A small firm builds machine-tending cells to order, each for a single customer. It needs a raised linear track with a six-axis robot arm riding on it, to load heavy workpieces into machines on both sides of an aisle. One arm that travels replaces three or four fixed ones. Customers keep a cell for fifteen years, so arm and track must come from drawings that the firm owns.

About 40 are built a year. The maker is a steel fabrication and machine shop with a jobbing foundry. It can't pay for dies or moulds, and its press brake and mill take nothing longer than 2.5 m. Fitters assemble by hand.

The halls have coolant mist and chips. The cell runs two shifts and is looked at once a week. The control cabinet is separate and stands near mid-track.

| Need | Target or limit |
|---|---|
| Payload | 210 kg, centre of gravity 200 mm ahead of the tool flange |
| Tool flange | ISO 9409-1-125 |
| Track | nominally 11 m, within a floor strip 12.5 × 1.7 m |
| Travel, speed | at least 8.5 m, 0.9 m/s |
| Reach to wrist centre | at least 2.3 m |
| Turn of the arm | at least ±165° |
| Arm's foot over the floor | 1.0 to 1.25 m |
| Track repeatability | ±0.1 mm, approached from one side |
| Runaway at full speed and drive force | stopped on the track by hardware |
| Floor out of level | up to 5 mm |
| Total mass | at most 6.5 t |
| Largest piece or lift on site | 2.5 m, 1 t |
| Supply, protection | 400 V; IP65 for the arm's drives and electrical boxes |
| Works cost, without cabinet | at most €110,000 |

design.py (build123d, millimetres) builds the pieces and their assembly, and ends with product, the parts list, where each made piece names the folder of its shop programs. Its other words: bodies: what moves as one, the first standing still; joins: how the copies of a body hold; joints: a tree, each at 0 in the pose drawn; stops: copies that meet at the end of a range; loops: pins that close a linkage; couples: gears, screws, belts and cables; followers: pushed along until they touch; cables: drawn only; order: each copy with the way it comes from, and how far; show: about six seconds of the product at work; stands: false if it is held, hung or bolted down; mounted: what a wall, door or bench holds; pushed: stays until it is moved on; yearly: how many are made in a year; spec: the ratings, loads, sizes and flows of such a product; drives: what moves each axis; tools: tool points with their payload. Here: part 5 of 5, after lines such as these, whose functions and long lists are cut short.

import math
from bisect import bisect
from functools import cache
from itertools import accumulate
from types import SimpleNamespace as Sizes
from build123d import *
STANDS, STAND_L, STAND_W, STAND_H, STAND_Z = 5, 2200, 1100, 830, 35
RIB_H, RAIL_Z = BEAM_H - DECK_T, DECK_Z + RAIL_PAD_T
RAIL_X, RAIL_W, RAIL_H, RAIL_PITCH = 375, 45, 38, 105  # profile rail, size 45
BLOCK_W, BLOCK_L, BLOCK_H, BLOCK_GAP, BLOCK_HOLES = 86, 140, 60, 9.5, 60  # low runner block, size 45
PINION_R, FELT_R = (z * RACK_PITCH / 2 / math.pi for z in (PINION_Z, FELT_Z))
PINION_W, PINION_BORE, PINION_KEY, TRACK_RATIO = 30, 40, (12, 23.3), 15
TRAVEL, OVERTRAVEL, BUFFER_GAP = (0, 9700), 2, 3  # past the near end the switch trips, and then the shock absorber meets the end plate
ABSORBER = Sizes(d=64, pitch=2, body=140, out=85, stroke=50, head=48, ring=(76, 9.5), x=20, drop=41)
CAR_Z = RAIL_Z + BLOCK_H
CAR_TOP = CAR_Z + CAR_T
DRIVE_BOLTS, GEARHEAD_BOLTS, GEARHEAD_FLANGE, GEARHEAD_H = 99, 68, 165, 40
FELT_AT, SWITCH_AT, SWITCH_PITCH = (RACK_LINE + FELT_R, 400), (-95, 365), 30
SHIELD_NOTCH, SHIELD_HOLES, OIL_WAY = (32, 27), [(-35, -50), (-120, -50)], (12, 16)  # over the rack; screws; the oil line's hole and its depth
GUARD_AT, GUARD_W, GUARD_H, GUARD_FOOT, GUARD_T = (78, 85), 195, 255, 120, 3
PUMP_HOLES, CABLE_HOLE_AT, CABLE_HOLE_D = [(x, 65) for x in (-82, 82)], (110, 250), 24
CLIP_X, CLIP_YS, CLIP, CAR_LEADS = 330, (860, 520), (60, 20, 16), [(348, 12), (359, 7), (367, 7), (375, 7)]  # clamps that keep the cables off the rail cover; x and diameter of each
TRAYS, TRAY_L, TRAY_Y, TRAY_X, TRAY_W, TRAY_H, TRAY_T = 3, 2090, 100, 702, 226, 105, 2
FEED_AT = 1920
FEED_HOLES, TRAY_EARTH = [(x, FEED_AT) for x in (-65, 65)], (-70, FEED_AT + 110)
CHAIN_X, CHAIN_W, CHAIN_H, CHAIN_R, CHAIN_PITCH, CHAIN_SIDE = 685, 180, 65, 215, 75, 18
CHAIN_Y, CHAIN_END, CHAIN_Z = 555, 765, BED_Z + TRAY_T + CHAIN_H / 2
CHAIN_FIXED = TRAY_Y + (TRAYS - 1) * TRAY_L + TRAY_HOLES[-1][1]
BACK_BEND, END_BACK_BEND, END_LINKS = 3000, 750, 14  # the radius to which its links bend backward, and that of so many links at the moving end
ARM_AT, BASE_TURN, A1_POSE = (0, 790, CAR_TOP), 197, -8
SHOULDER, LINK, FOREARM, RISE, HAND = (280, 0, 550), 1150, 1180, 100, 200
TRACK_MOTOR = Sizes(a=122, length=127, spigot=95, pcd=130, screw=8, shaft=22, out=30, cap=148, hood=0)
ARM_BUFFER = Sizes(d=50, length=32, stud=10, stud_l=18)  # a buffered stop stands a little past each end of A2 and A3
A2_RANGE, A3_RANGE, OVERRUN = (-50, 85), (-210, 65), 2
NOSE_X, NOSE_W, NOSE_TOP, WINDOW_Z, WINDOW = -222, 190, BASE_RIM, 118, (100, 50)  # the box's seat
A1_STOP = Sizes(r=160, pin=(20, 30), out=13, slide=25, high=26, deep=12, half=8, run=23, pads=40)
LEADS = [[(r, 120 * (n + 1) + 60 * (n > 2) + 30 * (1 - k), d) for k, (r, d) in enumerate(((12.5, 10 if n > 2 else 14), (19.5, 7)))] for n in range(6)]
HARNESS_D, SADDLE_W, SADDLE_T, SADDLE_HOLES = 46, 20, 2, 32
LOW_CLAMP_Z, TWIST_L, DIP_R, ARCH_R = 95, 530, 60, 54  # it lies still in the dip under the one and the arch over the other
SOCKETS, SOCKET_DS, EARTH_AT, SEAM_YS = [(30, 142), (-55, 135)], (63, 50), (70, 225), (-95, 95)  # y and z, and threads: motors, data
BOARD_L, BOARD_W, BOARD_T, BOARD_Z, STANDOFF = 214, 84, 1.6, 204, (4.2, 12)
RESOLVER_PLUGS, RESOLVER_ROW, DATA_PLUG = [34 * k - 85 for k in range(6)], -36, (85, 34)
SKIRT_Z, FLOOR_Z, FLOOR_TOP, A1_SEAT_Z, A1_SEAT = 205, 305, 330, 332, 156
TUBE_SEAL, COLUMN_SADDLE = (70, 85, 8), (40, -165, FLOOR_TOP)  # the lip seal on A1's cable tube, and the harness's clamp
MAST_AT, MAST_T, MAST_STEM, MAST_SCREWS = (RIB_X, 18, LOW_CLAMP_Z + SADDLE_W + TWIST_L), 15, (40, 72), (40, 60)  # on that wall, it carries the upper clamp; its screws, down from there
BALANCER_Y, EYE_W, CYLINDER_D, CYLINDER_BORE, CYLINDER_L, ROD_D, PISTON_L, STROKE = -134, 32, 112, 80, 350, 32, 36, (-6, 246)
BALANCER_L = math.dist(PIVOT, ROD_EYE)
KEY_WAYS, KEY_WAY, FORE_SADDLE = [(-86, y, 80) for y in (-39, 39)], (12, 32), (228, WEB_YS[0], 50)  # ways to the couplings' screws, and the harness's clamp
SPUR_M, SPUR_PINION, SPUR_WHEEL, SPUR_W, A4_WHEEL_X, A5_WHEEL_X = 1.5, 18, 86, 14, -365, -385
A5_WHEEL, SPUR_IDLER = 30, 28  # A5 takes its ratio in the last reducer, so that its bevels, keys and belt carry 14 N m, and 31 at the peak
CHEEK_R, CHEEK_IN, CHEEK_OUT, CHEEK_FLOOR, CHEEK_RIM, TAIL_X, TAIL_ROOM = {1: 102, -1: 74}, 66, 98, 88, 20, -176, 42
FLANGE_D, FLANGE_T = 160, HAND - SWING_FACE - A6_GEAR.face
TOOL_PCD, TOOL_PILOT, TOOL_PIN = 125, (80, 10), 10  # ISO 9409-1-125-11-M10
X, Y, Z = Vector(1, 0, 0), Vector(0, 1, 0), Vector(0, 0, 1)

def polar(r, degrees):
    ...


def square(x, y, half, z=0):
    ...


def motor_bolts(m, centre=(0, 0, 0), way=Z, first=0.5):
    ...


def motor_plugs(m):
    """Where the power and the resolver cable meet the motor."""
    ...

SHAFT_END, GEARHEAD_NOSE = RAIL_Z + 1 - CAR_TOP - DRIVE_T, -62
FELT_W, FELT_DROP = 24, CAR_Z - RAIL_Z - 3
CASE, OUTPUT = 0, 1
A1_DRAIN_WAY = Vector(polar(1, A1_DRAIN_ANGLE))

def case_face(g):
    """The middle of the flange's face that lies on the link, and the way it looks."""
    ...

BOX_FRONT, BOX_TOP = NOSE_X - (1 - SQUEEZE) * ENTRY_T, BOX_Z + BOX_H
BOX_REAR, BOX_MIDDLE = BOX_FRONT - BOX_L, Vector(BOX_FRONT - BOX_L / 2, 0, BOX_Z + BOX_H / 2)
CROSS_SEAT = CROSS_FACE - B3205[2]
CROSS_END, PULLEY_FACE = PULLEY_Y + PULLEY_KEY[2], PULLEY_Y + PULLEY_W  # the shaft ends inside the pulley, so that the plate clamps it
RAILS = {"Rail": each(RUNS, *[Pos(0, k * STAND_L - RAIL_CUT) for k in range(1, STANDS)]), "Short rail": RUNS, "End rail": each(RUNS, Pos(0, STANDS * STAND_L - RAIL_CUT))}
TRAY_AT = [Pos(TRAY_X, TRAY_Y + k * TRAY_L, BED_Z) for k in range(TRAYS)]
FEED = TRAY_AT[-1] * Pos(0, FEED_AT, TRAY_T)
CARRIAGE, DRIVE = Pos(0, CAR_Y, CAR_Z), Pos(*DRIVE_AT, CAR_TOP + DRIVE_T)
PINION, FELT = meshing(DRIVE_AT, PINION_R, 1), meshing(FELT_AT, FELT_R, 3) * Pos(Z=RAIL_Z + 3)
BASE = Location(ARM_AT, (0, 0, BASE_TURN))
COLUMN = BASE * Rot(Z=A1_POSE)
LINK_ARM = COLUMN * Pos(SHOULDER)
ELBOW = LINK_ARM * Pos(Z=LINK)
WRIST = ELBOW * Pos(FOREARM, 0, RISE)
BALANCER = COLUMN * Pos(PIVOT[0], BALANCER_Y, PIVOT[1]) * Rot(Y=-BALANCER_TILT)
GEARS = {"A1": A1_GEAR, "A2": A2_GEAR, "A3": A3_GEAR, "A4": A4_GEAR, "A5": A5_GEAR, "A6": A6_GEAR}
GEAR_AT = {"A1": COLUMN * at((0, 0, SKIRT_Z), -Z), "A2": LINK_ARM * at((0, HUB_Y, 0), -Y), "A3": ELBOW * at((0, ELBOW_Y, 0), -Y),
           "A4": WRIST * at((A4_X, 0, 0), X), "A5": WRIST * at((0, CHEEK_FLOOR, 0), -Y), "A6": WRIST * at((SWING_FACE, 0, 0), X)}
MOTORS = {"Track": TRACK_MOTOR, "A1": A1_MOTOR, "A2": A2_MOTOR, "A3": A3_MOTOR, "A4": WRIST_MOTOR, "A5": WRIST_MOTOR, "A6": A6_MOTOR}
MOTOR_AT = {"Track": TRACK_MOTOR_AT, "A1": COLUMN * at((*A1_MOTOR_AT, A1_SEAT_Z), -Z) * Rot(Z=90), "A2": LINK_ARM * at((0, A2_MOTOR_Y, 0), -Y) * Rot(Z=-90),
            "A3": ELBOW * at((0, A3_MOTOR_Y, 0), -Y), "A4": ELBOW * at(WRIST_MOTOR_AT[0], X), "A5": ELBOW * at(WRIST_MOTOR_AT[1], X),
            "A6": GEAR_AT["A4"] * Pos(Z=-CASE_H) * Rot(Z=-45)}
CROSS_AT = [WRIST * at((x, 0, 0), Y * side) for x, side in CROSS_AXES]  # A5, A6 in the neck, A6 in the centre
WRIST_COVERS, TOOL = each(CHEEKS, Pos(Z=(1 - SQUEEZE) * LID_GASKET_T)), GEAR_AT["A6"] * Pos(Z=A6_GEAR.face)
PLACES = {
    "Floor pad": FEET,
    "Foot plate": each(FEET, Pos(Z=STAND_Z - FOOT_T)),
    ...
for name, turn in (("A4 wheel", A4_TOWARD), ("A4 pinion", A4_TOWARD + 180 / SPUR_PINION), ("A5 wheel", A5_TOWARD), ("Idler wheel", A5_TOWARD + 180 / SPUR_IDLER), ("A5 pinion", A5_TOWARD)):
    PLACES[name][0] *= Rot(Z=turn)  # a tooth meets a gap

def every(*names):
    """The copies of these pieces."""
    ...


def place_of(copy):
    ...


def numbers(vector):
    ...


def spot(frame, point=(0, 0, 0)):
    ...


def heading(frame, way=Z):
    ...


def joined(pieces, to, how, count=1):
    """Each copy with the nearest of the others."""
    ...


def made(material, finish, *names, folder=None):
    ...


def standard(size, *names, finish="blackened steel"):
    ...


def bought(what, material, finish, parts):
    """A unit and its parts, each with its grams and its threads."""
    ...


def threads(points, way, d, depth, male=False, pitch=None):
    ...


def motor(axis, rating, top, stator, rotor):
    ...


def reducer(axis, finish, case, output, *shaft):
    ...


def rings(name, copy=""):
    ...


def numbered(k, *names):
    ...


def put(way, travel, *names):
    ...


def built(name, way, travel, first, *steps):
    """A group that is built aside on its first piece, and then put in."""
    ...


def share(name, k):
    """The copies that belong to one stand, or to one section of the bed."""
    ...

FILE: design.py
def within(name, k):
    """The copies that stand along one stand."""
    return [copy for copy in every(name) if place_of(copy).position.Y // STAND_L == k]


def stand(k):
    tubes, caps = share("Bottom tube", k), share("Tube cap", k)
    return built(f"stand {k + 1}", Z, 300, tubes[:1], put(-X, 100, share("Cross tube", k)[:3]), put(-X, 100, tubes[1]), put(Z, 100, share("Post", k)),
                 put(Z, 100, share("Top tube", k)), put(Z, 200, share("Cross tube", k)[3:]), put(Y, 50, caps[:4]), put(-Y, 50, caps[4:]),
                 put(-Z, 50, share("Foot plate", k)), put(Z, 100, share("Foot gusset", k)), put(Z, 100, share("Levelling screw", k)), put(Z, 20, share("Levelling nut", k)),
                 put(X, 150, within("Tray support", k), within("Roller post", k)))


def bed_section(k):
    beams, ends = share("Bed beam", k), {0: put(-Y, 50, "Near end plate"), STANDS - 1: put(Y, 50, "Far end plate")}
    return built(f"bed section {k + 1}", Z, 300, beams[:1], put(-X, 100, share("Bed rib", k)), put(-X, 100, beams[1]), put(Z, 50, share("Deck", k)),
                 put(Z, 50, share("Rail pad", k), share("Rack pad", k), within("Switch cam", k)), put(-Z, 50, share("Bracket plate", k)), put(Z, 150, share("Bracket gusset", k)), ends.get(k, []))


def guideway():
    """The runner blocks are slid on once the first two rails of each run are down."""
    first, screws = ["Short rail-1", "Rail-1", "End rail-2", every("Rail")[-1]], within("Rail screw", 0)
    return [*[put(Z, 60, rail) for rail in first], put(Z, 60, screws), *[put(Y, 3100, every("Runner block")[k::3]) for k in range(3)],
            *[put(Z, 60, rail) for rail in every(*RAILS) if rail not in first], put(Z, 60, [screw for screw in every("Rail screw") if screw not in screws])]


def shock_absorber(k, way):
    return built(f"shock absorber {k}", -Z, 100, [f"Absorber block-{k}"], put(way, 120, f"Shock absorber-{k}"), put(way, 140, f"Absorber ring-{2 * k - 1}"), put(-way, 60, f"Absorber ring-{2 * k}"))


def main_motor(axis, way):
    k = int(axis[1])
    return [*built(f"{axis} motor", way, 350, [f"{axis} motor stator", f"{axis} motor rotor"], put(-way, 50, f"{axis} reducer input"), put(-way, 40, f"Input gear screw-{k}")),
            put(way, 300, f"{axis} motor screw")]


def cross_shaft(k, way, bevel):
    return [*built(f"cross shaft {k}", way, 100, [f"Cross shaft-{k}"], put(-way, 30, bevel), put(FORE, 40, f"Bevel pin-{k}"), put(way, 70, f"Cross shaft seal-{k}"), put(way, 70, rings("Floating", k)),
                   put(way, 60, f"Spacer ring-{2 * k - 1}"), put(way, 60, rings("Wrist", k)), put(way, 30, f"Spacer ring-{2 * k}")),
            put(way, 30, f"Bearing retainer-{k}"), put(way, 30, every("Retainer screw")[3 * k - 3:3 * k])]


def belt_drive(k, way, *pulleys):
    """The belt goes on slack, and the tensioner after it."""
    both = lambda name: [f"{name}-{n}" for n in pulleys]
    return [put(way, 30, both("Pulley key")), put(way, 30, both("Pulley")), put(way, 30, f"Belt-{k}"), put(way, 20, both("Pulley plate")), put(way, 30, both("Pulley screw")),
            *built(f"tensioner {k}", way, 30, [f"Eccentric-{k}"], put(way, 30, rings("Tensioner", k))), put(way, 30, f"Eccentric screw-{k}")]


def dowels_of(axis):
    k = list(GEARS).index(axis)
    return every("Reducer dowel", "Hand dowel")[2 * k:2 * k + 2]


def doweled(axis, way, travel, *steps):
    """A reducer takes its case's dowel on the bench."""
    parts = ["case", "output", *["input"] * (axis > "A3")]
    return built(f"{axis} reducer", way, travel, [f"{axis} reducer {part}" for part in parts], put(heading(GEAR_AT[axis], case_face(GEARS[axis])[1]), 100, dowels_of(axis)[CASE]), *steps)


def output_dowel(axis):
    """It is pressed into the bare link, so that no press force passes the reducer's bearings."""
    return put(heading(GEAR_AT[axis], -Z), 30, dowels_of(axis)[OUTPUT])


def pinned(gear, shaft, *pins):
    return [[gear, shaft, "press"], *[[pin, gear, "press"] for pin in pins]]


def through_stand(way, names):
    """Under the deck, by way of a window in the stand."""
    return {"put": names, "path": [numbers(way * 250), [0, 0, -400], [-1200, 0, 0]]}


def hinge(name, on_body, moves, frame, way=Z, **more):
    return {"name": name, "type": "hinge", "on": on_body, "moves": moves, "at": spot(frame), "axis": numbers(heading(frame, way)), **more}


def geared(follows, drive, ratio, a, b, unit=False):
    return {"follows": follows, "drive": drive, "ratio": ratio, "between": every(a, b), **({"unit": True} if unit else {})}


def servo(joint, axis, rated, peak, speed, **more):
    return {"joint": joint, "by": every(f"{axis} motor stator", f"{axis} motor rotor"), "rated": rated, "peak": peak, "speed": speed, "brake": True, **more}


YELLOW, BLACK, LIGHT, GREY = "#f5bc14 paint", "#1c1c1e paint", "#c8c9cc paint", "#55565a paint"
S235, IRON, GEAR_STEEL, C45, ALUMINIUM = "mild steel S235", "ductile iron", "case-hardening steel 16MnCr5", "steel C45", "aluminium 6061-T6"
ALLOY_STEEL, NBR, HARD = "alloy steel 42CrMo4", "rubber NBR", "bearing steel 100Cr6"  # the first comes as quenched and tempered bar
FORE, LEFT, BASE_FORE, BASE_LEFT = heading(COLUMN, X), heading(COLUMN, Y), heading(BASE, X), heading(BASE, Y)
ORIGIN, SPUR_RATIO = [(0, 0, 0)], SPUR_WHEEL / SPUR_PINION
LONG_TUBES, PULLEY_SET = ["Bottom tube", "Top tube"], ["Pulley", "Pulley key", "Pulley plate", "Pulley screw"]
CROSS_SHAFTS = {"A5 cross shaft": "A5 driven bevel-1", "A6 cross shaft": "Neck driven bevel-1", "A6 centre shaft": "A6 driving bevel-1"}

PIECES = {
    **made(S235, YELLOW, "Floor pad", "Foot plate", "Bottom tube", "Top tube", "Post", "Cross tube", "Tube cap", "Bed beam", "Bed rib", "Deck", "Rail pad", "Rack pad",
           "Bracket plate", "Bed shim", "Near end plate", "Far end plate", "Switch cam", "Tray support", "Carriage plate"),
    **made(S235, YELLOW, "Foot gusset", "Bracket gusset", folder="gusset"),
    **made(S235, BLACK, "Fork slot", "Connection box", "Socket plate", "Box bar", "Box cover", "Tow spacer", "Tow arm", "Tow post", "Tow plate", "Stop block", "Absorber block", "Jack block", "Pinion guard",
           "Harness hanger", "Harness mast"),
    **made(S235, GREY, "Tray", "Guide wall", "Guide post"),
    **made(S235, "#7cc24a paint", "Roller post"),
    **made(S235, LIGHT, "Drive plate", "Pump guard"),
    **made(S235, YELLOW, "Shoulder lid", "Elbow lid", "Hatch"),
    **made(S235, "steel", "Roller axle", "Connecting shaft", "Bearing retainer", "Pulley plate"),
    **made(NBR, "black rubber", "Box gasket", "A5 gasket", "A6 gasket"),
    **made("stainless steel 304", "stainless steel", "Rail cover"),
    **made("acetal (POM)", "#8fd05a plastic", "Chain roller"),
    **made("acetal (POM)", "black plastic", "Glide bar"),
    **made(C45, "steel", "Rack", "Short rack", "Eccentric", "Pin washer", "Pinion washer", "A6 shaft"),
    **made(ALLOY_STEEL, "steel", "Pivot pin", "Rod pin", "A5 tube", "Cross shaft", "A1 stop slide"),
    **made(C45, "blackened steel", "Tool flange"),
    **made(GEAR_STEEL, "steel", "Track pinion", "A4 pinion", "A5 pinion", "A4 wheel", "A5 wheel", "Idler wheel", "Idler stud"),
    **made(IRON, BLACK, "Base frame"),
    **made(IRON, YELLOW, "Rotating column", "Link arm", "Wrist body", "Swing housing"),
    **made("aluminium A356", YELLOW, "Forearm"),
    **made(ALUMINIUM, YELLOW, "Gear case", "A5 cover", "A6 cover"),
    **made("FR4", "green", "Resolver board"),
    **standard("ISO4762 M3x8", "Board screw"),
    **standard("ISO4762 M5x12", "Wrist cover screw"),
    **standard("ISO4762 M6x16", "Feed screw", "Hanger screw", "A5 case screw"),
    **standard("ISO4762 M6x20", "Chain screw", "Switch screw"),
    **standard("ISO4762 M6x25", "A6 motor screw", "Clip screw"),
    **standard("ISO4762 M6x30", "A6 case screw"),
    **standard("ISO4762 M8x16", "Earth screw"),
    **standard("ISO4762 M8x20", "Input gear screw", "Box screw", "Eccentric screw"),
    **standard("ISO4762 M8x25", "Track motor screw", "Pump screw", "Wrist motor screw", "A6 output screw"),
    **standard("ISO4762 M8x30", "Jack block screw"),
    **standard("ISO4762 M8x35", "Rack screw"),
    **standard("ISO4762 M8x50", "A4 case screw"),
    **standard("ISO4762 M10x25", "Roller screw", "Gearhead screw"),
    **standard("ISO4762 M10x30", "Block screw", "A3 motor screw", "A4 output screw"),
    **standard("ISO4762 M10x45", "A3 case screw", "Tow screw"),
    **standard("ISO4762 M10x50", "Splice screw"),
    **standard("ISO4762 M12x25", "A1 case screw", "A1 motor screw", "Pin screw"),
    **standard("ISO4762 M12x30", "Bracket screw", "Pinion screw", "A2 motor screw"),
    **standard("ISO4762 M12x40", "Rail screw", "Drive screw", "Fork screw"),
    **standard("ISO4762 M12x55", "Stop screw", "A2 case screw", "A5 output screw"),
    **standard("ISO4762 M16x55", "A3 output screw"),
    **standard("ISO4762 M16x65", "A1 output screw"),
    **standard("ISO4762 M16x75", "A2 output screw"),
    **standard("ISO4762 M16x80", "Absorber screw"),
    **standard("ISO7380 M6x12", "Cover screw", "Tray screw", "Guide wall screw", "Guard screw", "Clamp screw", "Lid screw", "Hatch screw", finish="zinc steel"),
    **standard("ISO7380 M6x16", "Box cover screw", "Seam screw", "Glide bar screw", finish="zinc steel"),
    **standard("ISO10642 M4x12", "Retainer screw"),
    **standard("ISO10642 M6x25", "Mast screw"),
    **standard("ISO4026 M16x30", "Levelling screw", finish="zinc steel"),
    **standard("ISO4035 M16", "Levelling nut", finish="zinc steel"),
    **standard("ISO4026 M10x10", "Wrist oil plug"),
    **standard("ISO4026 M10x16", "Oil plug"),
    **standard("ISO4026 M10x40", "Jack screw"),
    **standard("ISO4017 M24x80", "Base bolt"),
    **standard("ISO4032 M10", "Splice nut", "Jack nut"),
    **standard("ISO4032 M8", "Earth nut"),
    **standard("ISO4032 M6", "Feed nut"),
    **standard("ISO7089 M12", "Drive washer"),
    **standard("ISO7089 M24", "Base washer"),
    **standard("ISO2338 16x60", "Base pin", finish="steel"),
    **bought("hardened diamond dowel pin 16 x 60, shank ground to s6", HARD, "steel", {"Base diamond pin": (69,)}),
    **standard("ISO2338 16x40", "Splice pin", finish="steel"),
    **standard("ISO2338 8x40", "Rack pin", "Block pin", finish="steel"),
    **bought("blind self-clinching standoff M3 x 12", "steel", "zinc steel", {"Board standoff": (1, threads([(0, 0, STANDOFF[1])], Z, 3, 8))}),
    **bought("extra-low-head socket screw M6 x 16", "steel", "blackened steel", {"Pulley screw": (4, threads(ORIGIN, Z, 6, 16, True))}),
    **bought("hardened dowel pin ISO 8734 5 x 24", HARD, "steel", {"Bevel pin": (3.7,)}),
    **bought("hardened dowel pin ISO 8734 5 x 10", HARD, "steel", {"Tube pin": (1.5,)}),
    **bought("hardened dowel pin ISO 8734 3 x 16", HARD, "steel", {"A6 shaft pin": (0.9,)}),
    **bought("hardened diamond dowel pin 6 x 16, shank ground to u6", HARD, "steel", {"Hand dowel": (2.6,)}),
    **bought("hardened diamond dowel pin 8 x 24, shank ground to s6", HARD, "steel", {"Reducer dowel": (7,)}),
    **bought("hardened dowel pin 20 x 30", HARD, "steel", {"A1 stop pin": (74,)}),
    **bought("parallel key DIN 6885 B 6 x 6 x 14", C45, "steel", {"Pulley key": (4,)}),
    **bought("shim rings DIN 988 6 x 12, chosen to suit", "steel", "steel", {"A6 shim": (0.7,)}),
    **bought("bronze thrust washer 15 x 24 x 4", "bronze", "bronze", {"Idler washer": (10,)}),
    **bought("radial lip seal DIN 3760 15 x 32 x 7", "rubber FKM", "black rubber", {"Pinion seal": (7,)}),
    **bought("radial lip seal 32 x 52 x 5", "rubber FKM", "black rubber", {"Cross shaft seal": (12,)}),
    **bought("sealing cap 20 x 4", NBR, "black rubber", {"Sealing cap": (2,)}),
    **bought("bearing spacer ring 25 x 31 x 4, ground to suit", "steel", "steel", {"Spacer ring": (8,)}),
    **bought("radial lip seal DIN 3760 70 x 85 x 8", NBR, "black rubber", {"Tube seal": (25,)}),
    **bought("split cable entry seal IP65, for 12 leads, with a steel sleeve at each screw", NBR, "black rubber", {"Entry seal": (55,)}),
    **bought("cable bush 24", NBR, "black rubber", {"Cable bush": (7,)}),
    **bought("lined saddle clamp 46", "steel", BLACK, {"Harness clamp": (50,)}),
    **bought("profile rail, size 45, 2200 long", HARD, "steel", {"Rail": (22900,)}),
    **bought("profile rail, size 45, 1050 long", HARD, "steel", {"Short rail": (10930,)}),
    **bought("profile rail, size 45, 1150 long", HARD, "steel", {"End rail": (11970,)}),
    **bought("hydraulic shock absorber M64 x 2, stroke 50, 1700 J, self-compensating", "steel", "blackened steel",
             {"Shock absorber": (3400, threads([(0, 0, ABSORBER.body / 2)], Z, ABSORBER.d, ABSORBER.body, True, ABSORBER.pitch))}),
    **bought("locking ring M64 x 2", "steel", "blackened steel", {"Absorber ring": (100, threads(ORIGIN, -Z, ABSORBER.d, ABSORBER.ring[1], pitch=ABSORBER.pitch))}),
    **bought("split block clamp for four cables", "PA6", "black plastic", {"Cable clip": (16,)}),
    **bought("runner block, size 45, with wipers and its own oil store", HARD, "steel", {"Runner block": (2700, threads(square(0, 0, BLOCK_HOLES / 2, BLOCK_H), Z, 10, 13))}),
    **bought("polyurethane buffer 48 x 45, M10 stud", "rubber", "black rubber", {"End buffer": (110, threads(ORIGIN, Z, 10, 18, True))}),
    **bought("solid polyurethane buffer 50 x 32, 92 Shore A, M10 stud", "rubber", "black rubber",
             dict.fromkeys(("A2 buffer", "A3 buffer"), (110, threads(ORIGIN, Z, ARM_BUFFER.stud, ARM_BUFFER.stud_l, True)))),
    **bought("solid polyurethane pad 25 x 12, 92 Shore A", "rubber", "black rubber", {"A1 stop pad": (7,)}),
    **bought(f"gliding energy chain 180 x 65, R215, 6.4 m, without camber, with glide shoes, reverse bend radius {END_BACK_BEND} in the {END_LINKS} links at the moving end "
             f"and {BACK_BEND} in the others, and a strain relief comb at each end", "PA6-GF30", "black plastic", {"Chain run": (19000,), "Chain loop": (2600,)}),
    **bought("heavy-duty modular connector 690 V, 70 A a pole for A1 to A3 and 40 A for the other motors, with signal modules", "aluminium", GREY, {"Feed connector": (1100,)}),
    **bought("circular connector M63, keyed, IP67, 630 V, 60 A a pole for A1 to A3 and 25 A for the wrist, with its plug", "zinc", BLACK, {"Motor socket": (780, threads(ORIGIN, Z, SOCKET_DS[0], 14, True, 1.5))}),
    **bought("lock nut M63 x 1.5", "brass", "nickel", {"Motor socket nut": (70, threads(ORIGIN, -Z, SOCKET_DS[0], 6, pitch=1.5))}),
    **bought("circular signal connector M50, keyed, screened, IP67, with its plug", "zinc", BLACK, {"Socket": (480, threads(ORIGIN, Z, SOCKET_DS[1], 14, True, 1.5))}),
    **bought("lock nut M50 x 1.5", "brass", "nickel", {"Socket nut": (55, threads(ORIGIN, -Z, SOCKET_DS[1], 6, pitch=1.5))}),
    **bought("three-track inductive limit switch 24 V, range 8", "aluminium", GREY, {"Track switch": (450,)}),
    **bought("felt lubricating pinion, module 3, on its axle", "steel", "steel", {"Felt axle": (170, threads([(0, 0, FELT_DROP)], -Z, 12, 18, True))}),
    **bought("felt lubricating pinion, module 3, on its axle", "felt", "grey felt", {"Felt pinion": (25,)}),
    **bought("oil pump 24 V 20 W, 2 l, with timer", "PA6", "#d8d9dc plastic", {"Oil pump": (3600,)}),
    **bought(f"planetary reducer {TRACK_RATIO}:1, with a slit clamp hub for the motor", "steel", BLACK, {"Gearhead case": (6500, threads(motor_bolts(TRACK_MOTOR, (0, 0, GEARHEAD_H)), Z, 8, 16)),
             "Gearhead output": (3200, threads([(0, 0, SHAFT_END + 0.5)], -Z, 12, 28)), "Gearhead sun": (230,)}),
    **motor("Track", "3 kW 10 N m", 3000, 7500, 1500), **motor("A1", "5 kW 28 N m", 5000, 18000, 6000), **motor("A2", "5 kW 28 N m", 5000, 15500, 5000),
    **motor("A3", "4.5 kW 25 N m", 5000, 13000, 4200), **motor("A4", "2.5 kW 8.5 N m", 6000, 5200, 1600), **motor("A5", "2.5 kW 8.5 N m", 6000, 5200, 1600),
    **motor("A6", "2 kW 5.5 N m", 6000, 4200, 1300),
    **reducer("A1", BLACK, 26000, 44000, 160), **reducer("A2", YELLOW, 25000, 31000, 160), **reducer("A3", YELLOW, 11000, 15000, 160),
    **reducer("A4", YELLOW, 3900, 5200, 300), **reducer("A5", "steel", 1900, 2900, 140, threads([(0, 0, CHEEK_FLOOR - CROSS_END)], -Z, 6, 16)),
    **reducer("A6", YELLOW, 4400, 5000, 230),
    **bought("hydropneumatic balancer cylinder 22 kN, with two gas accumulators and a bearing in each eye", "steel", BLACK, {"Balancer cylinder": (36000,), "Balancer rod": (4000,)}),
    **bought("grommet 12", NBR, "black rubber", {"Oil line grommet": (1,)}),
    **bought("grommet 56", "rubber", "black rubber", {"Grommet": (12,)}),
    **bought("disc coupling with slit clamp hubs 15 / 25, 60 N m, with its screws", "steel", "blackened steel", {"Coupling": (290,)}),
    **bought("drawn cup needle bearing HK 1210", HARD, "steel", {"Needle bearing": (4.6,)}),
    **bought("drawn cup needle bearing HK 1512", HARD, "steel", {"Idler bearing": (11,)}),
    **bought("hobbed timing pulley 8M, 25 teeth, with one flange, bored and keywayed to order", C45, "steel", {"Pulley": (265,)}),

    **bought("toothed belt 8M-560, 12 wide, with carbon cord", "rubber", "black rubber", {"Belt": (40,)}),
    **bought("case-hardened mitre gear, module 2.5, 20 teeth, bored to order", "steel", "steel", {"A5 driving bevel": (125,), "A5 driven bevel": (140,)}),
    **bought("case-hardened mitre gear, module 1.6, 20 teeth, bored to order", "steel", "steel", {"Neck driving bevel": (35,), "Neck driven bevel": (80,)}),
    **bought("case-hardened mitre gear, module 2.5, 20 teeth, bored to order", "steel", "steel", {"A6 driving bevel": (140,), "A6 driven bevel": (140,)}),
    **{ring: part for name, what, grams in (("Pinion", "double-row ball bearing 3002-2RS", 20), ("Tube", "double-row ball bearing 3005-2RS", 55),
                                            ("Wrist", "double-row ball bearing 3205-2RS NR, with snap ring", 90), ("Floating", "ball bearing 6205-2RS", 65),
                                            ("Tensioner", "ball bearing 6005-2RS", 40))
       for ring, part in bought(what, HARD, "steel", dict.fromkeys(rings(name), (grams,))).items()},
}

BODIES = {
    "frame": every("Bottom tube-1"),
    "carriage": every("Carriage plate", "Runner block", "Block screw", "Block pin", "Absorber block", "Absorber screw", "Shock absorber", "Absorber ring", "Cable clip", "Clip screw",
                      "Stop block", "Stop screw", "Track switch", "Switch screw", "Pinion guard", "Guard screw", "Oil line grommet", "Cable bush", "Felt axle", "Drive plate", "Drive washer",
                      "Drive screw", "Jack block", "Jack block screw", "Jack screw", "Jack nut", "Gearhead case", "Gearhead screw", "Track motor stator", "Track motor screw", "Pump guard",
                      "Oil pump", "Pump screw", "Tow spacer", "Tow arm", "Tow screw", "Tow post", "Tow plate", "Chain loop", every("Chain screw")[2:], "Base frame", "Base pin", "Base diamond pin",
                      "Base washer", "Base bolt", "Fork slot", "Fork screw", "Connection box", "Socket plate", "Box bar", "Entry seal", "Box screw", "Box gasket", "Box cover", "Box cover screw", "Board standoff", "Resolver board",
                      "Board screw", "Seam screw", "Motor socket", "Motor socket nut", "Socket", "Socket nut", "A1 stop pad", "Earth screw-1", "Earth nut-1", "A1 reducer output", "A1 output screw",
                      "Harness hanger", "Hanger screw", "Harness clamp-3", every("Clamp screw")[4:6]),
    "pinion": every("Track pinion", "Gearhead output", "Pinion washer", "Pinion screw"),
    "track rotor": every("Track motor rotor", "Gearhead sun"),
    "felt": every("Felt pinion"),
    "A1 stop": every("A1 stop slide"),
    "column": every("Rotating column", "A1 reducer case", "A1 case screw", "A1 motor stator", "A1 motor screw", "A2 reducer case", "A2 case screw", "A2 motor stator",
                    "A2 motor screw", every("Oil plug")[:5], "A1 stop pin", "Tube seal", "Harness clamp-1", every("Clamp screw")[:2], "A2 buffer", "Pivot pin", every("Pin washer")[:2], every("Pin screw")[:2],
                    "Harness mast", "Mast screw", "Harness clamp-4", every("Clamp screw")[6:]),
    "link arm": every("Link arm", "A2 reducer output", "A2 output screw", "A3 reducer output", "A3 output screw", "Shoulder lid", "Elbow lid", "Grommet", "Lid screw",
                      "Rod pin", every("Pin washer")[2:], every("Pin screw")[2:], "A3 buffer"),
    "cylinder": every("Balancer cylinder"),
    "rod": every("Balancer rod"),
    "forearm": every("Forearm", "A3 reducer case", "A3 case screw", "A3 motor stator", "A3 motor screw", "A4 motor stator", "A5 motor stator", "Wrist motor screw",
                     "A6 motor stator", "A6 motor screw", "Gear case", "Pinion bearing outer ring", "Tube bearing outer ring", "A4 reducer case", "A4 case screw",
                     every("Oil plug")[5:], "Harness clamp-2", every("Clamp screw")[2:4], "Hatch", "Hatch screw", every("Wrist oil plug")[:2], "Pinion seal", "Idler stud", "Idler washer"),
    "wrist": every("Wrist body", "A4 reducer output", "A4 output screw", "Wrist bearing outer ring", [f"Floating bearing outer ring-{k}" for k in (1, 2, 4)], "Bearing retainer",
                   "Retainer screw", "A5 reducer case", "A5 case screw", "Belt", "A5 gasket", "A6 gasket", "A5 cover", "A6 cover", "Wrist cover screw",
                   every("Wrist oil plug")[2:4], every("Cross shaft seal")[:2], "Sealing cap", "Eccentric", "Eccentric screw", "Tensioner bearing inner ring"),
    "hand": every("Swing housing", "A5 reducer output", "A5 output screw", "Floating bearing outer ring-3", "A6 reducer case", "A6 case screw", every("Wrist oil plug")[4:], "Cross shaft seal-3"),
    "flange": every("Tool flange", "A6 reducer output", "A6 output screw"),
    **{f"A{k} rotor": every(f"A{k} motor rotor", f"A{k} reducer input", f"Input gear screw-{k}") for k in (1, 2, 3)},
    **{f"A{k + 3} rotor": every(f"A{k + 3} motor rotor", f"Coupling-{k}", f"Connecting shaft-{k}", f"Coupling-{k + 2}", f"A{k + 3} pinion", every("Pinion bearing inner ring")[k - 1::2]) for k in (1, 2)},
    "A6 rotor": every("A6 motor rotor", "A6 shim", "A6 shaft", "Neck driving bevel", "A6 shaft pin"),
    "A4 input": every("A4 reducer input", "A4 wheel"),
    "A5 tube": every("A5 tube", "A5 wheel", "Needle bearing", "Tube bearing inner ring", "Spacer ring-7", "Floating bearing inner ring-4", "A5 driving bevel", "Tube pin"),
    **{body: every(numbered(k, "Cross shaft", "Bevel pin", "Floating bearing inner ring", "Wrist bearing inner ring", *PULLEY_SET), every("Spacer ring")[2 * k - 2:2 * k], bevel)
       for k, (body, bevel) in enumerate(CROSS_SHAFTS.items(), 1)},
    "A5 input": every("A5 reducer input", numbered(4, *PULLEY_SET)),
    "A6 input": every("A6 reducer input", "A6 driven bevel", "Bevel pin-4"),
    "A5 idler": every("Idler wheel", "Idler bearing"),
    **{f"A{k + 4} tensioner": [f"Tensioner bearing outer ring-{k}"] for k in (1, 2)},
}
ON_OUTPUT = {"A1": "Base frame", "A2": "Link arm", "A3": "Link arm", "A4": "Wrist body", "A5": "Swing housing", "A6": "Tool flange"}
DOWELED = [(pin, f"{part}-1") for axis, link in ON_OUTPUT.items() for pin, part in zip(dowels_of(axis), (f"{axis} reducer case", link))]
for copies in BODIES.values():
    copies += [pin for pin, part in DOWELED if part in copies]

JOINS = [
    *joined(["Post", "Cross tube"], LONG_TUBES, "weld", 2),
    *joined(["Tube cap", "Foot plate", "Foot gusset"], LONG_TUBES, "weld"),
    *joined(["Foot gusset"], ["Foot plate"], "weld"),
    *joined(["Tray support", "Roller post"], ["Top tube"], "weld"),
    *joined(["Bed rib"], ["Bed beam"], "weld", 2),
    *joined(["Deck"], ["Rail pad", "Rack pad"], "weld", 2),
    *joined(["Bed rib"], ["Deck"], "weld"),
    *joined(["Rail pad", "Rack pad", "Bracket plate", "Bracket gusset"], ["Bed beam"], "weld"),
    *joined(["Bracket gusset"], ["Bracket plate"], "weld"),
    *joined(["Switch cam"], ["Deck"], "weld"),
    *joined(["Near end plate", "Far end plate"], ["Bed beam"], "weld", 2), *joined(["Near end plate", "Far end plate"], ["Bed rib"], "weld"),
    *joined(["Splice pin"], ["Bed rib"], "press", 2), *joined(["Rack pin"], ["Rack pad"], "press"), *joined(["Block pin"], ["Carriage plate"], "press"),
    *joined(["Tow arm", "Tow plate"], ["Tow post"], "weld"),
    *joined([every("Box bar")[:3]], ["Connection box"], "weld"),
    *joined(["Box bar-4"], ["Socket plate"], "weld"),
    *[[pin, part, "press"] for pin, part in DOWELED],
    *joined(["A1 stop pin"], ["A1 reducer case"], "press"), *joined(["A1 stop pad"], ["Base frame"], "press"),
    *joined(["Sealing cap"], ["A5 reducer case"], "press"), *joined(["Idler bearing"], ["Idler wheel"], "press"), *joined(["Tensioner bearing inner ring"], ["Eccentric"], "press"),
    *joined([every("Cross shaft seal")[:2]], ["Wrist body"], "press"), *joined(["Cross shaft seal-3"], ["Swing housing"], "press"),
    *joined(["Board standoff"], ["Connection box"], "press"),  # they are clinched: the sheet flows into a groove under each head
    *joined(["Base pin", "Base diamond pin"], ["Carriage plate"], "press"),
    *joined(["Gearhead sun"], ["Track motor rotor"], "clamp"),
    *joined(["Grommet"], ["Shoulder lid", "Elbow lid"], "snap"), *joined(["Oil line grommet"], ["Pinion guard"], "snap"),
    *joined(["Rod pin"], ["Link arm"], "press"),
    *joined(["Coupling"], ["Connecting shaft-1"], "clamp")[::2], *joined(["Coupling"], ["Connecting shaft-2"], "clamp")[1::2],
    *joined(["A4 motor rotor", "A5 motor rotor", "A4 pinion", "A5 pinion"], ["Coupling"], "clamp"),
    *joined(["Cable bush"], ["Carriage plate"], "press"), *joined(["Tube seal"], ["Rotating column"], "press"),
    *joined(["Tube bearing outer ring", "Pinion seal", "Idler stud"], ["Gear case"], "press"),
    *joined(["Pinion bearing inner ring"], ["A4 pinion", "A5 pinion"], "press"),
    *joined(["A4 wheel"], ["A4 reducer input"], "press"),
    *joined(["A5 wheel", "Needle bearing", "Tube bearing inner ring", "Floating bearing inner ring-4"], ["A5 tube"], "press"),
    *[[ring, f"Cross shaft-{k}", "press"] for k in (1, 2, 3) for ring in numbered(k, "Floating bearing inner ring", "Wrist bearing inner ring")],
    *[join for k, bevel in enumerate(CROSS_SHAFTS.values(), 1) for join in pinned(bevel, f"Cross shaft-{k}", f"Bevel pin-{k}")],
    *pinned("A5 driving bevel-1", "A5 tube-1", *every("Tube pin")), *pinned("A6 driven bevel-1", "A6 reducer input-1", "Bevel pin-4"),
    *pinned("Neck driving bevel-1", "A6 shaft-1", "A6 shaft pin-1"), *joined(["A6 shaft"], ["A6 motor rotor"], "clamp"),
]

JOINTS = [
    {"name": "track", "type": "slide", "on": "frame", "moves": "carriage", "at": [RAIL_X, ARM_AT[1], RAIL_Z + RAIL_H / 2], "axis": [0, 1, 0], "range": list(TRAVEL)},
    hinge("A1", "carriage", "column", COLUMN * Pos(Z=SKIRT_Z), range=[-185 - A1_POSE, 185 - A1_POSE]),
    hinge("A2", "column", "link arm", GEAR_AT["A2"], -Z, range=list(A2_RANGE)),
    hinge("A3", "link arm", "forearm", GEAR_AT["A3"], -Z, range=list(A3_RANGE)),
    hinge("A4", "forearm", "wrist", GEAR_AT["A4"], range=[-350, 350]),
    hinge("A5", "wrist", "hand", WRIST, Y, range=[-125, 125]),
    hinge("A6", "hand", "flange", GEAR_AT["A6"], range=[-350, 350]),
    hinge("pinion", "carriage", "pinion", DRIVE),
    hinge("track rotor", "carriage", "track rotor", DRIVE * Pos(Z=GEARHEAD_H)),
    hinge("felt", "carriage", "felt", FELT),
    hinge("cylinder", "column", "cylinder", BALANCER, Y),
    {"name": "rod", "type": "slide", "on": "cylinder", "moves": "rod", "at": spot(BALANCER, (CYLINDER_L, 0, 0)), "axis": numbers(heading(BALANCER, X)), "range": list(STROKE)},
    *[hinge(f"{axis} rotor", "column" if axis < "A3" else "forearm", f"{axis} rotor", MOTOR_AT[axis]) for axis in GEARS],
    *[hinge(f"{axis} input", body, f"{axis} input", GEAR_AT[axis]) for axis, body in (("A4", "forearm"), ("A5", "wrist"), ("A6", "hand"))],
    hinge("A5 tube", "forearm", "A5 tube", PLACES["A5 tube"][0]),
    hinge("A5 idler", "forearm", "A5 idler", PLACES["Idler bearing"][0]),
    *[hinge(f"{axis} tensioner", "wrist", f"{axis} tensioner", place) for axis, place in zip(("A5", "A6"), PLACES["Tensioner bearing outer ring"])],
    hinge("A1 stop", "carriage", "A1 stop", PLACES["A1 stop slide"][0], range=[-A1_STOP.run, A1_STOP.run]),
    # The centre shaft has a bearing in the wrist and one in the hand; it is listed on the hand
    *[hinge(name, body, name, place * Pos(Z=CROSS_SEAT)) for name, body, place in zip(CROSS_SHAFTS, ("wrist", "wrist", "hand"), CROSS_AT)],
]

COUPLES = [
    geared("pinion", "track", math.degrees(1 / PINION_R), "Track pinion", "Short rack"),
    geared("felt", "track", math.degrees(1 / FELT_R), "Felt pinion", "Short rack"),
    geared("track rotor", "pinion", TRACK_RATIO, "Gearhead sun", "Gearhead output", unit=True),
    *[geared(f"{axis} {'rotor' if axis < 'A4' else 'input'}", axis, g.ratio, f"{axis} reducer input", f"{axis} reducer output", unit=True) for axis, g in GEARS.items()],
    geared("A4 rotor", "A4 input", -SPUR_RATIO, "A4 pinion", "A4 wheel"),
    {"follows": "A5 cross shaft", "drive": "A5 input", "between": ["Pulley-1", "Pulley-4"], "belt": "Belt-1"},
    geared("A5 tube", "A5 cross shaft", 1, "A5 driving bevel", "A5 driven bevel"),
    geared("A5 idler", "A5 tube", -A5_WHEEL / SPUR_IDLER, "Idler wheel", "A5 wheel"),
    geared("A5 rotor", "A5 idler", -SPUR_IDLER / SPUR_PINION, "A5 pinion", "Idler wheel"),
    geared("A6 centre shaft", "A6 input", -1, "A6 driving bevel", "A6 driven bevel"),
    {"follows": "A6 cross shaft", "drive": "A6 centre shaft", "between": ["Pulley-2", "Pulley-3"], "belt": "Belt-2"},
    geared("A6 rotor", "A6 cross shaft", 1, "Neck driving bevel", "Neck driven bevel"),
]

ORDER = [
    {"put": every("Floor pad")},
    *[step for k in range(STANDS) for step in stand(k)],
    put(Z, 20, "Bed shim"), *[step for k in range(STANDS) for step in bed_section(k)],
    through_stand(Y, every("Splice pin")), through_stand(Y, every("Splice screw")), through_stand(-Y, every("Splice nut")), put(Z, 60, "Bracket screw"),
    *guideway(), *[put(Z, 50, rack) for rack in every("Short rack", "Rack")], put(Z, 60, "Rack screw", "Rack pin"),
    put(Y, 30, "End buffer-1"), put(-Y, 30, "End buffer-2"),
    *built("carriage", Z, 200, ["Carriage plate"], put(-Z, 60, "Stop block", "Track switch"), put(-Z, 70, "Stop screw", "Switch screw"), put(-Z, 40, "Felt axle", "Felt pinion"),
           put(-Z, 90, "Pinion guard"), put(-Z, 90, "Guard screw"), put(X, 15, "Oil line grommet"), put(Z, 50, "Cable bush"), put(-Z, 50, "Block pin"),
           shock_absorber(1, -Y), shock_absorber(2, Y), put(-Z, 100, "Absorber screw")),
    put(Z, 60, "Block screw"), put(Z, 30, "Cable clip"), put(Z, 40, "Clip screw"),
    built("drive", Z, 200, ["Drive plate"], put(Z, 150, "Gearhead case", "Gearhead output", "Gearhead sun"), put(Z, 60, "Gearhead screw"), put(-Z, 50, "Track pinion"),
          put(-Z, 20, "Pinion washer"), put(-Z, 50, "Pinion screw"), put(Z, 60, "Track motor stator", "Track motor rotor"), put(Z, 160, "Track motor screw"))[0],
    {"put": ["@drive"], "path": [[7, 0, 0], [0, 0, 200]]},
    put(Z, 20, "Drive washer"), put(Z, 60, "Drive screw"), put(Z, 40, "Jack block"), put(Z, 50, "Jack block screw"), put(X, 50, "Jack screw"), put(X, 20, "Jack nut"),
    put(X, 60, every("Rail cover")[::2]), put(-X, 60, every("Rail cover")[1::2]),
    *[put(X * side, 30, [c for c in every("Cover screw") if place_of(c).position.X * side > 0]) for side in (1, -1)],
    put(Z, 150, "Tray"), put(Z, 30, "Tray screw"), put(Z, 120, "Feed connector"), put(Z, 100, "Feed screw"), put(Z, 30, "Earth screw-2"), put(-Z, 20, "Feed nut", "Earth nut-2"),
    put(Z, 150, "Guide wall"), put(Z, 150, "Guide wall screw"), put(Z, 150, "Glide bar"), put(-Z, 30, "Glide bar screw"),
    put(X, 50, "Roller axle"), put(X, 260, "Chain roller"), put(X, 30, "Guide post"), put(-X, 40, every("Roller screw")[::2]), put(X, 40, every("Roller screw")[1::2]),
    put(Z, 520, "Chain run", "Chain loop"), put(Z, 30, "Tow spacer"),
    *built("tow arm", Y, 120, ["Tow arm"], put(Z, 30, "Tow post"), put(Z, 30, "Tow plate")), put(Z, 60, "Tow screw"), put(Z, 40, "Chain screw"),
    put(Z, 30, "Pump guard"), put(Z, 280, "Oil pump"), put(Z, 40, "Pump screw"), put(Z, 50, "Base pin", "Base diamond pin"),
    *built("turntable", Z, 200, ["Rotating column"], put(-Z, 120, "Tube seal"),
           doweled("A1", -Z, 150, put(-Z, 30, "A1 stop pin"), put(heading(GEAR_AT["A1"], A1_DRAIN_WAY), 30, "Oil plug-5")), put(-Z, 50, "A1 case screw"),
           built("base", -Z, 60, ["Base frame"], output_dowel("A1"), put(Z, 40, "Fork slot"), put(-Z, 60, "Fork screw"), put(-BASE_FORE, 20, "Entry seal"),
                 put(Z, 30, "A1 stop pad", "A1 stop slide"),
                 built("box", -BASE_FORE, 40, ["Connection box"], put(Z, 200, every("Box bar")[1:3]), put(BASE_LEFT, 300, "Box bar-1"), put(BASE_FORE, 20, "Board standoff")),
                 put(-BASE_FORE, 200, "Box screw"), put(-BASE_FORE, 200, "Resolver board"), put(-BASE_FORE, 200, "Board screw"),
                 built("socket plate", -BASE_FORE, 200, ["Socket plate"], put(BASE_LEFT, 300, "Box bar-4"), put(-BASE_FORE, 30, "Motor socket", "Socket", "Earth screw-1"),
                       put(BASE_FORE, 20, "Motor socket nut", "Socket nut", "Earth nut-1")),
                 put(Z, 30, every("Seam screw")[:2]), put(-BASE_FORE, 30, every("Seam screw")[2:]),
                 *[put(BASE_LEFT * side, 30, part) for k, side in enumerate((1, -1)) for part in (f"Box gasket-{k + 1}", f"Box cover-{k + 1}", every("Box cover screw")[4 * k:4 * k + 4])]),
           put(-Z, 80, "A1 output screw"),
           built("lower clamp", -Z, 150, ["Harness hanger"], put(-BASE_FORE, 60, "Harness clamp-3"), put(-BASE_FORE, 30, every("Clamp screw")[4:6])), put(-Z, 150, "Hanger screw")),
    *[{"put": every(name)[k::2], "path": [[0, 0, 90], numbers(BASE_LEFT * 400 * side)]} for name in ("Base washer", "Base bolt") for k, side in enumerate((1, -1))],
    put(Z, 300, every("Oil plug")[:2]), put(LEFT, 200, every("Oil plug")[2:4]), put(Z, 60, "Harness clamp-1"), put(Z, 30, every("Clamp screw")[:2]),
    put(-FORE, 30, "Harness mast"), put(-FORE, 40, "Mast screw"), put(-FORE, 60, "Harness clamp-4"), put(-FORE, 30, every("Clamp screw")[6:]), *main_motor("A1", Z),
    *doweled("A2", -LEFT, 130), put(-LEFT, 130, "A2 case screw"), *main_motor("A2", LEFT), *[put(heading(place_of(buffer)), 25, buffer) for buffer in every("A2 buffer")],
    *built("link arm", -LEFT, 120, ["Link arm"], output_dowel("A2"), output_dowel("A3"), put(-LEFT, 80, "Rod pin"), put(LEFT, 20, "Pin washer-4"), put(LEFT, 40, "Pin screw-4"),
           put(Z, 25, "A3 buffer-1"), put(-Z, 25, "A3 buffer-2")),
    put(-LEFT, 260, "A2 output screw"), put(-LEFT, 160, "Pivot pin"), put(LEFT, 40, "Pin washer-1"), put(LEFT, 60, "Pin screw-1"),
    put(-LEFT, 60, "Balancer cylinder", "Balancer rod"), put(-LEFT, 20, every("Pin washer")[1:3]), put(-LEFT, 40, every("Pin screw")[1:3]),
    *built("forearm", LEFT, 110, ["Forearm"], doweled("A3", -LEFT, 60), put(-LEFT, 70, "A3 case screw"),
           put(LEFT, 30, every("Oil plug")[5:]), put(-LEFT, 50, "Harness clamp-2"), put(-LEFT, 30, every("Clamp screw")[2:4])),
    put(-LEFT, 160, "A3 output screw"), *main_motor("A3", LEFT),
    *built("wrist drive", FORE, 1060, ["Gear case"], put(FORE, 110, rings("Pinion", 1), rings("Pinion", 2), *rings("Tube")), put(Z, 20, "Wrist oil plug-1"), put(-Z, 20, "Wrist oil plug-2"),
           built("A5 tube", FORE, 120, ["A5 tube"], put(FORE, 20, "Needle bearing"), put(-FORE, 50, "A5 wheel"), put(-FORE, 30, "Spacer ring-7")), put(FORE, 180, "A4 pinion", "A5 pinion"),
           put(-FORE, 60, rings("Pinion", 3), rings("Pinion", 4)), put(-FORE, 40, "Pinion seal"),
           built("idler", FORE, 130, ["Idler wheel"], put(FORE, 20, "Idler bearing"), put(FORE, 60, "Idler stud"), put(-FORE, 40, "Idler washer")),
           doweled("A4", FORE, 200, put(-FORE, 30, "A4 wheel")),
           built("A6 motor", -FORE, 30, ["A6 motor stator", "A6 motor rotor"], put(FORE, 40, "A6 shim")), put(-FORE, 240, "A6 motor screw"),
           put(-FORE, 30, every("Coupling")[2:]), put(-FORE, 30, "Connecting shaft"), put(-FORE, 30, every("Coupling")[:2]),
           put(FORE, 60, rings("Floating", 4)), put(FORE, 40, "A5 driving bevel"), put(LEFT, 30, "Tube pin-1"), put(-LEFT, 30, "Tube pin-2"),
           built("A6 shaft", FORE, 310, ["A6 shaft"], put(FORE, 20, "Neck driving bevel"), put(LEFT, 30, "A6 shaft pin"))),
    put(FORE, 70, "A4 case screw"), put(-LEFT, 20, "Hatch"), put(-LEFT, 30, "Hatch screw"),
    put(-FORE, 60, "A4 motor stator", "A4 motor rotor"), put(-FORE, 60, "A5 motor stator", "A5 motor rotor"), put(-FORE, 230, "Wrist motor screw"),
    *built("wrist body", FORE, 120, ["Wrist body"], output_dowel("A4")), put(FORE, 40, "A4 output screw"),
    *cross_shaft(1, LEFT, "A5 driven bevel"), *cross_shaft(2, -LEFT, "Neck driven bevel"),
    *built("hand", FORE, 220, ["Swing housing"], output_dowel("A5"),
           doweled("A6", FORE, 130, put(-FORE, 30, "A6 driven bevel"), put(LEFT, 40, "Bevel pin-4")),
           put(FORE, 60, "A6 case screw"), built("tool flange", FORE, 20, ["Tool flange"], output_dowel("A6")), put(FORE, 50, "A6 output screw")),
    *doweled("A5", LEFT, 90), put(LEFT, 40, "A5 case screw"), put(LEFT, 100, "A5 output screw"), put(LEFT, 30, "Sealing cap"),
    *cross_shaft(3, -LEFT, "A6 driving bevel"), *belt_drive(1, LEFT, 1, 4), *belt_drive(2, -LEFT, 2, 3),
    put(LEFT, 20, "A5 gasket"), put(LEFT, 20, "A5 cover"), put(-LEFT, 20, "A6 gasket"), put(-LEFT, 20, "A6 cover"),
    put(LEFT, 30, every("Wrist cover screw")[:6]), put(-LEFT, 30, every("Wrist cover screw")[6:]),
    put(Z, 20, every("Wrist oil plug")[2::2]), put(-Z, 20, every("Wrist oil plug")[3::2]),
    put(-LEFT, 40, "Shoulder lid", "Elbow lid"), put(-LEFT, 20, "Grommet"), put(-LEFT, 30, "Lid screw"),
]


def way_point(body, frame, point, way=None):
    return [body, spot(frame, point), *([numbers(heading(frame, Vector(way).normalized()))] if way else [])]


def run(body, frame, *points):
    return [way_point(body, frame, p[:3], p[3] if len(p) > 3 else None) for p in points]


def bow(centre, r, across, *angles):
    """Points of a bend in an upright plane, each with its direction; the angles count up from across."""
    on_arc, turn = lambda a: across * polar(1, a)[0] + Z * polar(1, a)[1], math.copysign(90, angles[-1] - angles[0])
    return [(*(Vector(centre) + on_arc(a) * r), on_arc(a + turn)) for a in angles]


def beside(route, offset):
    """One lead of a harness: it keeps its place in the bundle round every bend."""
    lead, aside, along = [], Vector(offset), Vector(route[0][2])
    for body, point, way in route:
        before, along = along, Vector(way)
        aside -= (before + along) * aside.dot(along) / (1 + before.dot(along))
        lead.append([body, numbers(Vector(point) + aside), way])
    return lead


def at_plug(body, axis, k, way):
    """The end of a lead that comes along way, in the motor's own axes, to its angled plug."""
    return run(body, MOTOR_AT[axis], (*(Vector(motor_plugs(MOTORS[axis])[k]) + Y * 8 - way * 11), way))


def through_chain(x):
    # The loop rides with the carriage
    loop = CHAIN_Z + CHAIN_R
    return [*run("frame", Pos(), (x, FEED.position.Y - 55, CHAIN_Z, -Y), (x, CHAIN_FIXED - 100, CHAIN_Z, -Y)),
            *run("carriage", Pos(), (x, CHAIN_Y, CHAIN_Z, -Y), *[(x, CHAIN_Y + polar(CHAIN_R, a)[0], loop + polar(CHAIN_R, a)[1], (0, *polar(1, a - 90))) for a in (225, 180, 135, 90)],
                 (x, CHAIN_END + 10, loop + CHAIN_R, Y))]


def over_carriage(k):
    """From the chain's end, down to the carriage and round the base."""
    x, y, z = CAR_LEADS[k][0], 395 - 14 * k, CAR_TOP + CLIP[2] / 2
    clamped = [(x, at + end * CLIP[1], z, -Y) for at in CLIP_YS for end in (1, -1)]
    return run("carriage", Pos(), (610 + 14 * k, 1000, 1290, (-0.6, 0.6, -0.5)), (470, 1020 - 14 * k, 1175, (-1, -0.1, -0.4)), (x + 22, 965 - 7 * k, 1143, (-0.6, -1, -0.4)),
               *clamped, (250, y, z, -X), *[(-90, y, z, -X)] * (k < 2))


def cable(d, through, finish="black rubber"):
    return {"d": d, "finish": finish, "through": through}


# The twelve leads are robot cables for a torsion of 360 degrees a metre each way. They are greased, and clamped untwisted with A1 in the middle of its range
HIGH_CLAMP = Vector(MAST_AT) - X * (MAST_T + HARNESS_D / 2)
UP_THE_BASE = run("carriage", BASE, (NOSE_X, 0, WINDOW_Z, X), *bow((-177, 0, WINDOW_Z - DIP_R), DIP_R, X, 90, 52, 13),
                  *bow((-DIP_R, 0, LOW_CLAMP_Z - SADDLE_W / 2), DIP_R, X, 230, 270, 315, 360), (0, 0, LOW_CLAMP_Z + SADDLE_W / 2, Z))
OVER_THE_MAST = run("column", COLUMN, (*(HIGH_CLAMP - Z * SADDLE_W / 2), Z), *bow(HIGH_CLAMP + Vector(0, -ARCH_R, SADDLE_W / 2), ARCH_R, Y, *range(0, 201, 25)), (3, -50, 555, -Z))
UP_THE_ARM = [*run("column", COLUMN, (3, -50, 425, -Z), (10, -70, 375, (0.25, -0.66, -0.7)), (29, -117, 354, (0.35, -0.94, 0)), (*COLUMN_SADDLE[:2], FLOOR_TOP + HARNESS_D / 2, -Y),
                   (75, -325, 385, (0.5, -1, 0.4)), (190, -390, 490, (1, 0, 0.7)), (SHOULDER[0], -325, SHOULDER[2], Y)),
              *run("link arm", LINK_ARM, (0, -300, 0, Y), (0, -238, 70, Z), (0, -275, 330, (0, -0.15, 1)), (0, -280, LINK - 160, Z), (0, -279, LINK - 60, Z), (0, -340, LINK, -Y)),
              *run("forearm", ELBOW, (95, -398, 28, (1, 0, 0.3)), (216, -310, 68, (0.2, 1, 0.2)), (228, -200, 105, Y), (FORE_SADDLE[0], FORE_SADDLE[1] - HARNESS_D / 2, FORE_SADDLE[2], -Z),
                   (FORE_SADDLE[0], FORE_SADDLE[1] - HARNESS_D / 2, 10, -Z), (222, -85, -44, Y), (205, -5, -52, (-0.4, 1, 0)))]
PAST_A3 = lambda y: run("forearm", ELBOW, (170, 50 + y / 4, -40, (-1, 0.2, 0.3)), (108, 55 + y / 4, 25, (-0.2, 0, 1)), (30, 40 + y / 2, 102, -X), (-60, y, 98, (-1, 0, -0.3)), (-150, y, 78, -X))
PLUG_YS = lambda axis, k: (ELBOW.inverse() * MOTOR_AT[axis] * Pos(motor_plugs(MOTORS[axis])[k])).position.Y


def motor_lead(axis, k):
    """k = 0: power and brake, from the motor socket; k = 1: the resolver, from the board."""
    n = list(GEARS).index(axis)
    y, z = polar(*LEADS[n][k][:2])
    start = run("carriage", BASE, (BOX_REAR + 14, SOCKETS[0][0] + y, SOCKETS[0][1] + z, X)) if k == 0 else \
        run("carriage", BASE, (BOX_FRONT - STANDOFF[1] - 7, -RESOLVER_PLUGS[n], BOARD_Z + RESOLVER_ROW, -X), (NOSE_X - 65, -RESOLVER_PLUGS[n] / 2, 145, -Z))
    trunk = beside(UP_THE_BASE, heading(BASE, Vector(0, y, z))) + beside(OVER_THE_MAST + (UP_THE_ARM if n > 1 else []), heading(COLUMN, Vector(-z, y, 0)))
    end = {"A1": lambda: at_plug("column", axis, k, -X) if k else run("column", COLUMN, *bow((-32, 7, 420), 45, Y, *range(180, 361, 30))) + at_plug("column", axis, k, -Z),
           "A2": lambda: run("column", COLUMN, *bow((37, 18, 400), 56 - 13 * k, Y, 180, 225, 270), (53, 57, 346 + 13 * k, (1, 1, 0.15)), (92, 76 + 14 * k, 360 + 15 * k, (1, 0.1, 0.55)),
                             (170, 70, 470 + 40 * k, (0.4, 0.5, 1))) + at_plug("column", axis, k, -Z),
           "A3": lambda: run("forearm", ELBOW, (150, 45 + 30 * k, -95, (-1, 0.2, -0.1))) + at_plug("forearm", axis, k, -X),
           "A6": lambda: run("forearm", ELBOW, (150, 20 + 14 * k, -45, (-1, 0, 0.3)), (103, 20 + 14 * k, 15, Z), (170, 20 + 14 * k, 72, X), (430, -45 + 20 * k, 70 - 15 * k, X)) + at_plug("forearm", axis, k, Z),
           }.get(axis, lambda: PAST_A3(PLUG_YS(axis, k)) + at_plug("forearm", axis, k, -Z))()
    return cable(LEADS[n][k][2], start + trunk + end)


# Supply rails, all from the controller's cabinet through the feed connector in the tray:
#   400 V, three drives of 32 A, 64 A peak, for A1 to A3, whose motors (1.4 N m/A) take 20 A at rated and 49, 51 and 42 A at peak torque:
#     6 mm2 cores in the 28 mm motor cable, 60 A poles in the motor socket, and a 14 mm lead of 4 mm2 to each motor's M40 plug.
#   400 V, four drives of 10 A, 20 A peak, for the wrist (15 A at the peak) and the track (17 A), on 1.5 mm2 cores:
#     A4 to A6 in the motor cable and on by a 10 mm lead each, the track by its own 12 mm cable.
#   24 V, 8 A, for the seven spring brakes, a pair of cores in each motor's lead, switched by the cabinet's brake outputs.
#   24 V, 2 A, for the resolver board (12 mm data cable), the oil pump and the three-track switch (7 mm cables).
#   Resolvers and winding sensors: A1 to A6 by screened 7 mm leads to the board, which reports all six every 125 us over RS-422; the track's by its own 7 mm cable to its drive.
#   Each drive and each 24 V rail has its breaker in the cabinet; the board has its own fuse and reverse diode.
#   Earth: an 8 mm lead to the stud on the connection box, one to the stud on the tray for the frame, and a core in each motor's lead.
#   Stop buttons, gates and both overtravel tracks stop all drives at peak torque, and then open their two safe-torque-off channels; the brakes close.
#   The slow-down track trips the same stop if the carriage comes too fast toward either end, 180 mm before it; braking takes 100 mm.
CABLES = [
    *[cable(d, through_chain(x) + run("carriage", Pos(), (x - 35, 900 + 70 * k, 1315, (-0.6, 0.7, -0.5))) + run("carriage", BASE, (BOX_REAR - 48, *SOCKETS[k], X))) for k, (x, d) in enumerate(((667, 28), (690, 12)))],
    cable(8, through_chain(646) + run("carriage", BASE, (BOX_REAR - 8, *EARTH_AT, X))),
    cable(8, run("frame", TRAY_AT[-1], (-20, FEED_AT + 55, 50, Y), (*TRAY_EARTH, TRAY_T + 8, -Z))),
    *[cable(d, through_chain(704 + 11 * k) + over_carriage(k) + run("carriage", Pos(), (-190 - 40 * k, 365, 1135, (-1, -0.5, 0.7))) + at_plug("carriage", "Track", 1 - k, -Z)) for k, d in enumerate((12, 7))],
    cable(7, through_chain(723) + over_carriage(2) + run("carriage", Pos(), (150, 290, 1150, (-0.6, -0.8, 0.8)), (GUARD_AT[0] + 30, GUARD_AT[1] + 105, 1320, -Y))),
    cable(7, through_chain(731) + over_carriage(3) + run("carriage", Pos(), (160, 290, 1140, (-1, -1, 0.2)), (CABLE_HOLE_AT[0] + 5, CABLE_HOLE_AT[1], CAR_TOP, -Z),
                                                         (CABLE_HOLE_AT[0] + 5, CABLE_HOLE_AT[1], CAR_Z, -Z), (50, 285, CAR_Z - 35, -X), (SWITCH_AT[0] + 25, SWITCH_AT[1] - 20, CAR_Z - 35, Y))),
    cable(6, run("carriage", Pos(), (CABLE_HOLE_AT[0] - 5, GUARD_AT[1] + 117, 1150, Y), (CABLE_HOLE_AT[0] - 5, CABLE_HOLE_AT[1], CAR_TOP, -Z), (CABLE_HOLE_AT[0] - 5, CABLE_HOLE_AT[1], CAR_Z, -Z),
                 (90, 330, CAR_Z - 22, Y), (-20, FELT_AT[1], CAR_Z - OIL_WAY[1], -X), (FELT_AT[0] + 12, FELT_AT[1], CAR_Z - OIL_WAY[1], -X)), "clear"),  # oil
    cable(8, run("carriage", BASE, (BOX_REAR + 14, *SOCKETS[1], X), (-320, -50, 190, (1, 0, 1)), (BOX_FRONT - STANDOFF[1] - 7, -DATA_PLUG[0], BOARD_Z + DATA_PLUG[1], X))),
    *[motor_lead(axis, k) for axis in GEARS for k in (0, 1)],
]

product = {
    "name": "Raised linear track with a six-axis arm",
    "yearly": 40,
    "pieces": PIECES,
    "bodies": BODIES,
    "joins": JOINS,
    "joints": JOINTS,
    "loops": [{"between": ["rod", "link arm"], "at": spot(BALANCER, (BALANCER_L, 0, 0)), "axis": numbers(LEFT)}],
    "couples": COUPLES,
    "followers": [{"joint": "A1 stop", "between": every("A1 stop slide", "A1 stop pin"), "pushed": True}],
    "stops": [{"joint": "A1 stop", "at": side * A1_STOP.run, "between": every("A1 stop slide", pad)} for side, pad in zip((-1, 1), every("A1 stop pad"))],
    # Rated is the motor's torque by the ratio, less 10 to 20% of loss. The balancer's 4.5 kN m come on top of A2's. A6's motor turns with A4 as well as with A5
    "drives": [servo("track", "Track", 2800, 7500, 1000), servo("A1", "A1", 5350, 13000, 123), servo("A2", "A2", 5950, 15000, 115), servo("A3", "A3", 5100, 12000, 112),
               servo("A4", "A4", 1200, 2800, 179), servo("A5", "A5", 1200, 2800, 172, **{"with": "A4"}), servo("A6", "A6", 710, 1600, 219, **{"with": "A5"})],
    "tools": [{"on": "Tool flange-1", "at": spot(TOOL, (0, 0, FLANGE_T)), "payload_kg": 210}],
    "cables": CABLES,
    "order": ORDER,
    "show": [{"move": {"A1": 0, "A2": 35, "A3": 10, "A5": 45}, "seconds": 1},
             {"move": {"A1": 0, "A2": 0, "A3": -10, "A5": 90, "A6": 90}, "seconds": 1},
             {"move": {"track": 5000, "A1": -170, "A4": 90, "A5": 40}, "seconds": 5},
             {"move": {"A1": -170, "A2": 40, "A3": 0, "A4": 0, "A5": 50, "A6": -90}, "seconds": 1.2}],
    "stands": False,
    "mounted": every("Floor pad", "Foot plate"),
    # The mass is an estimate. IP65 holds for motors, reducers, wrist and connection box; the track is of the open type
    "spec": {"grams": 5_600_000, "volts": 400, "ip": 65, "mates": [["Tool flange-1", f"PCD {TOOL_PCD}"]], "loads": [{"on": "Tool flange-1", "newtons": 2060, "way": [0, 0, -1]}]},
}
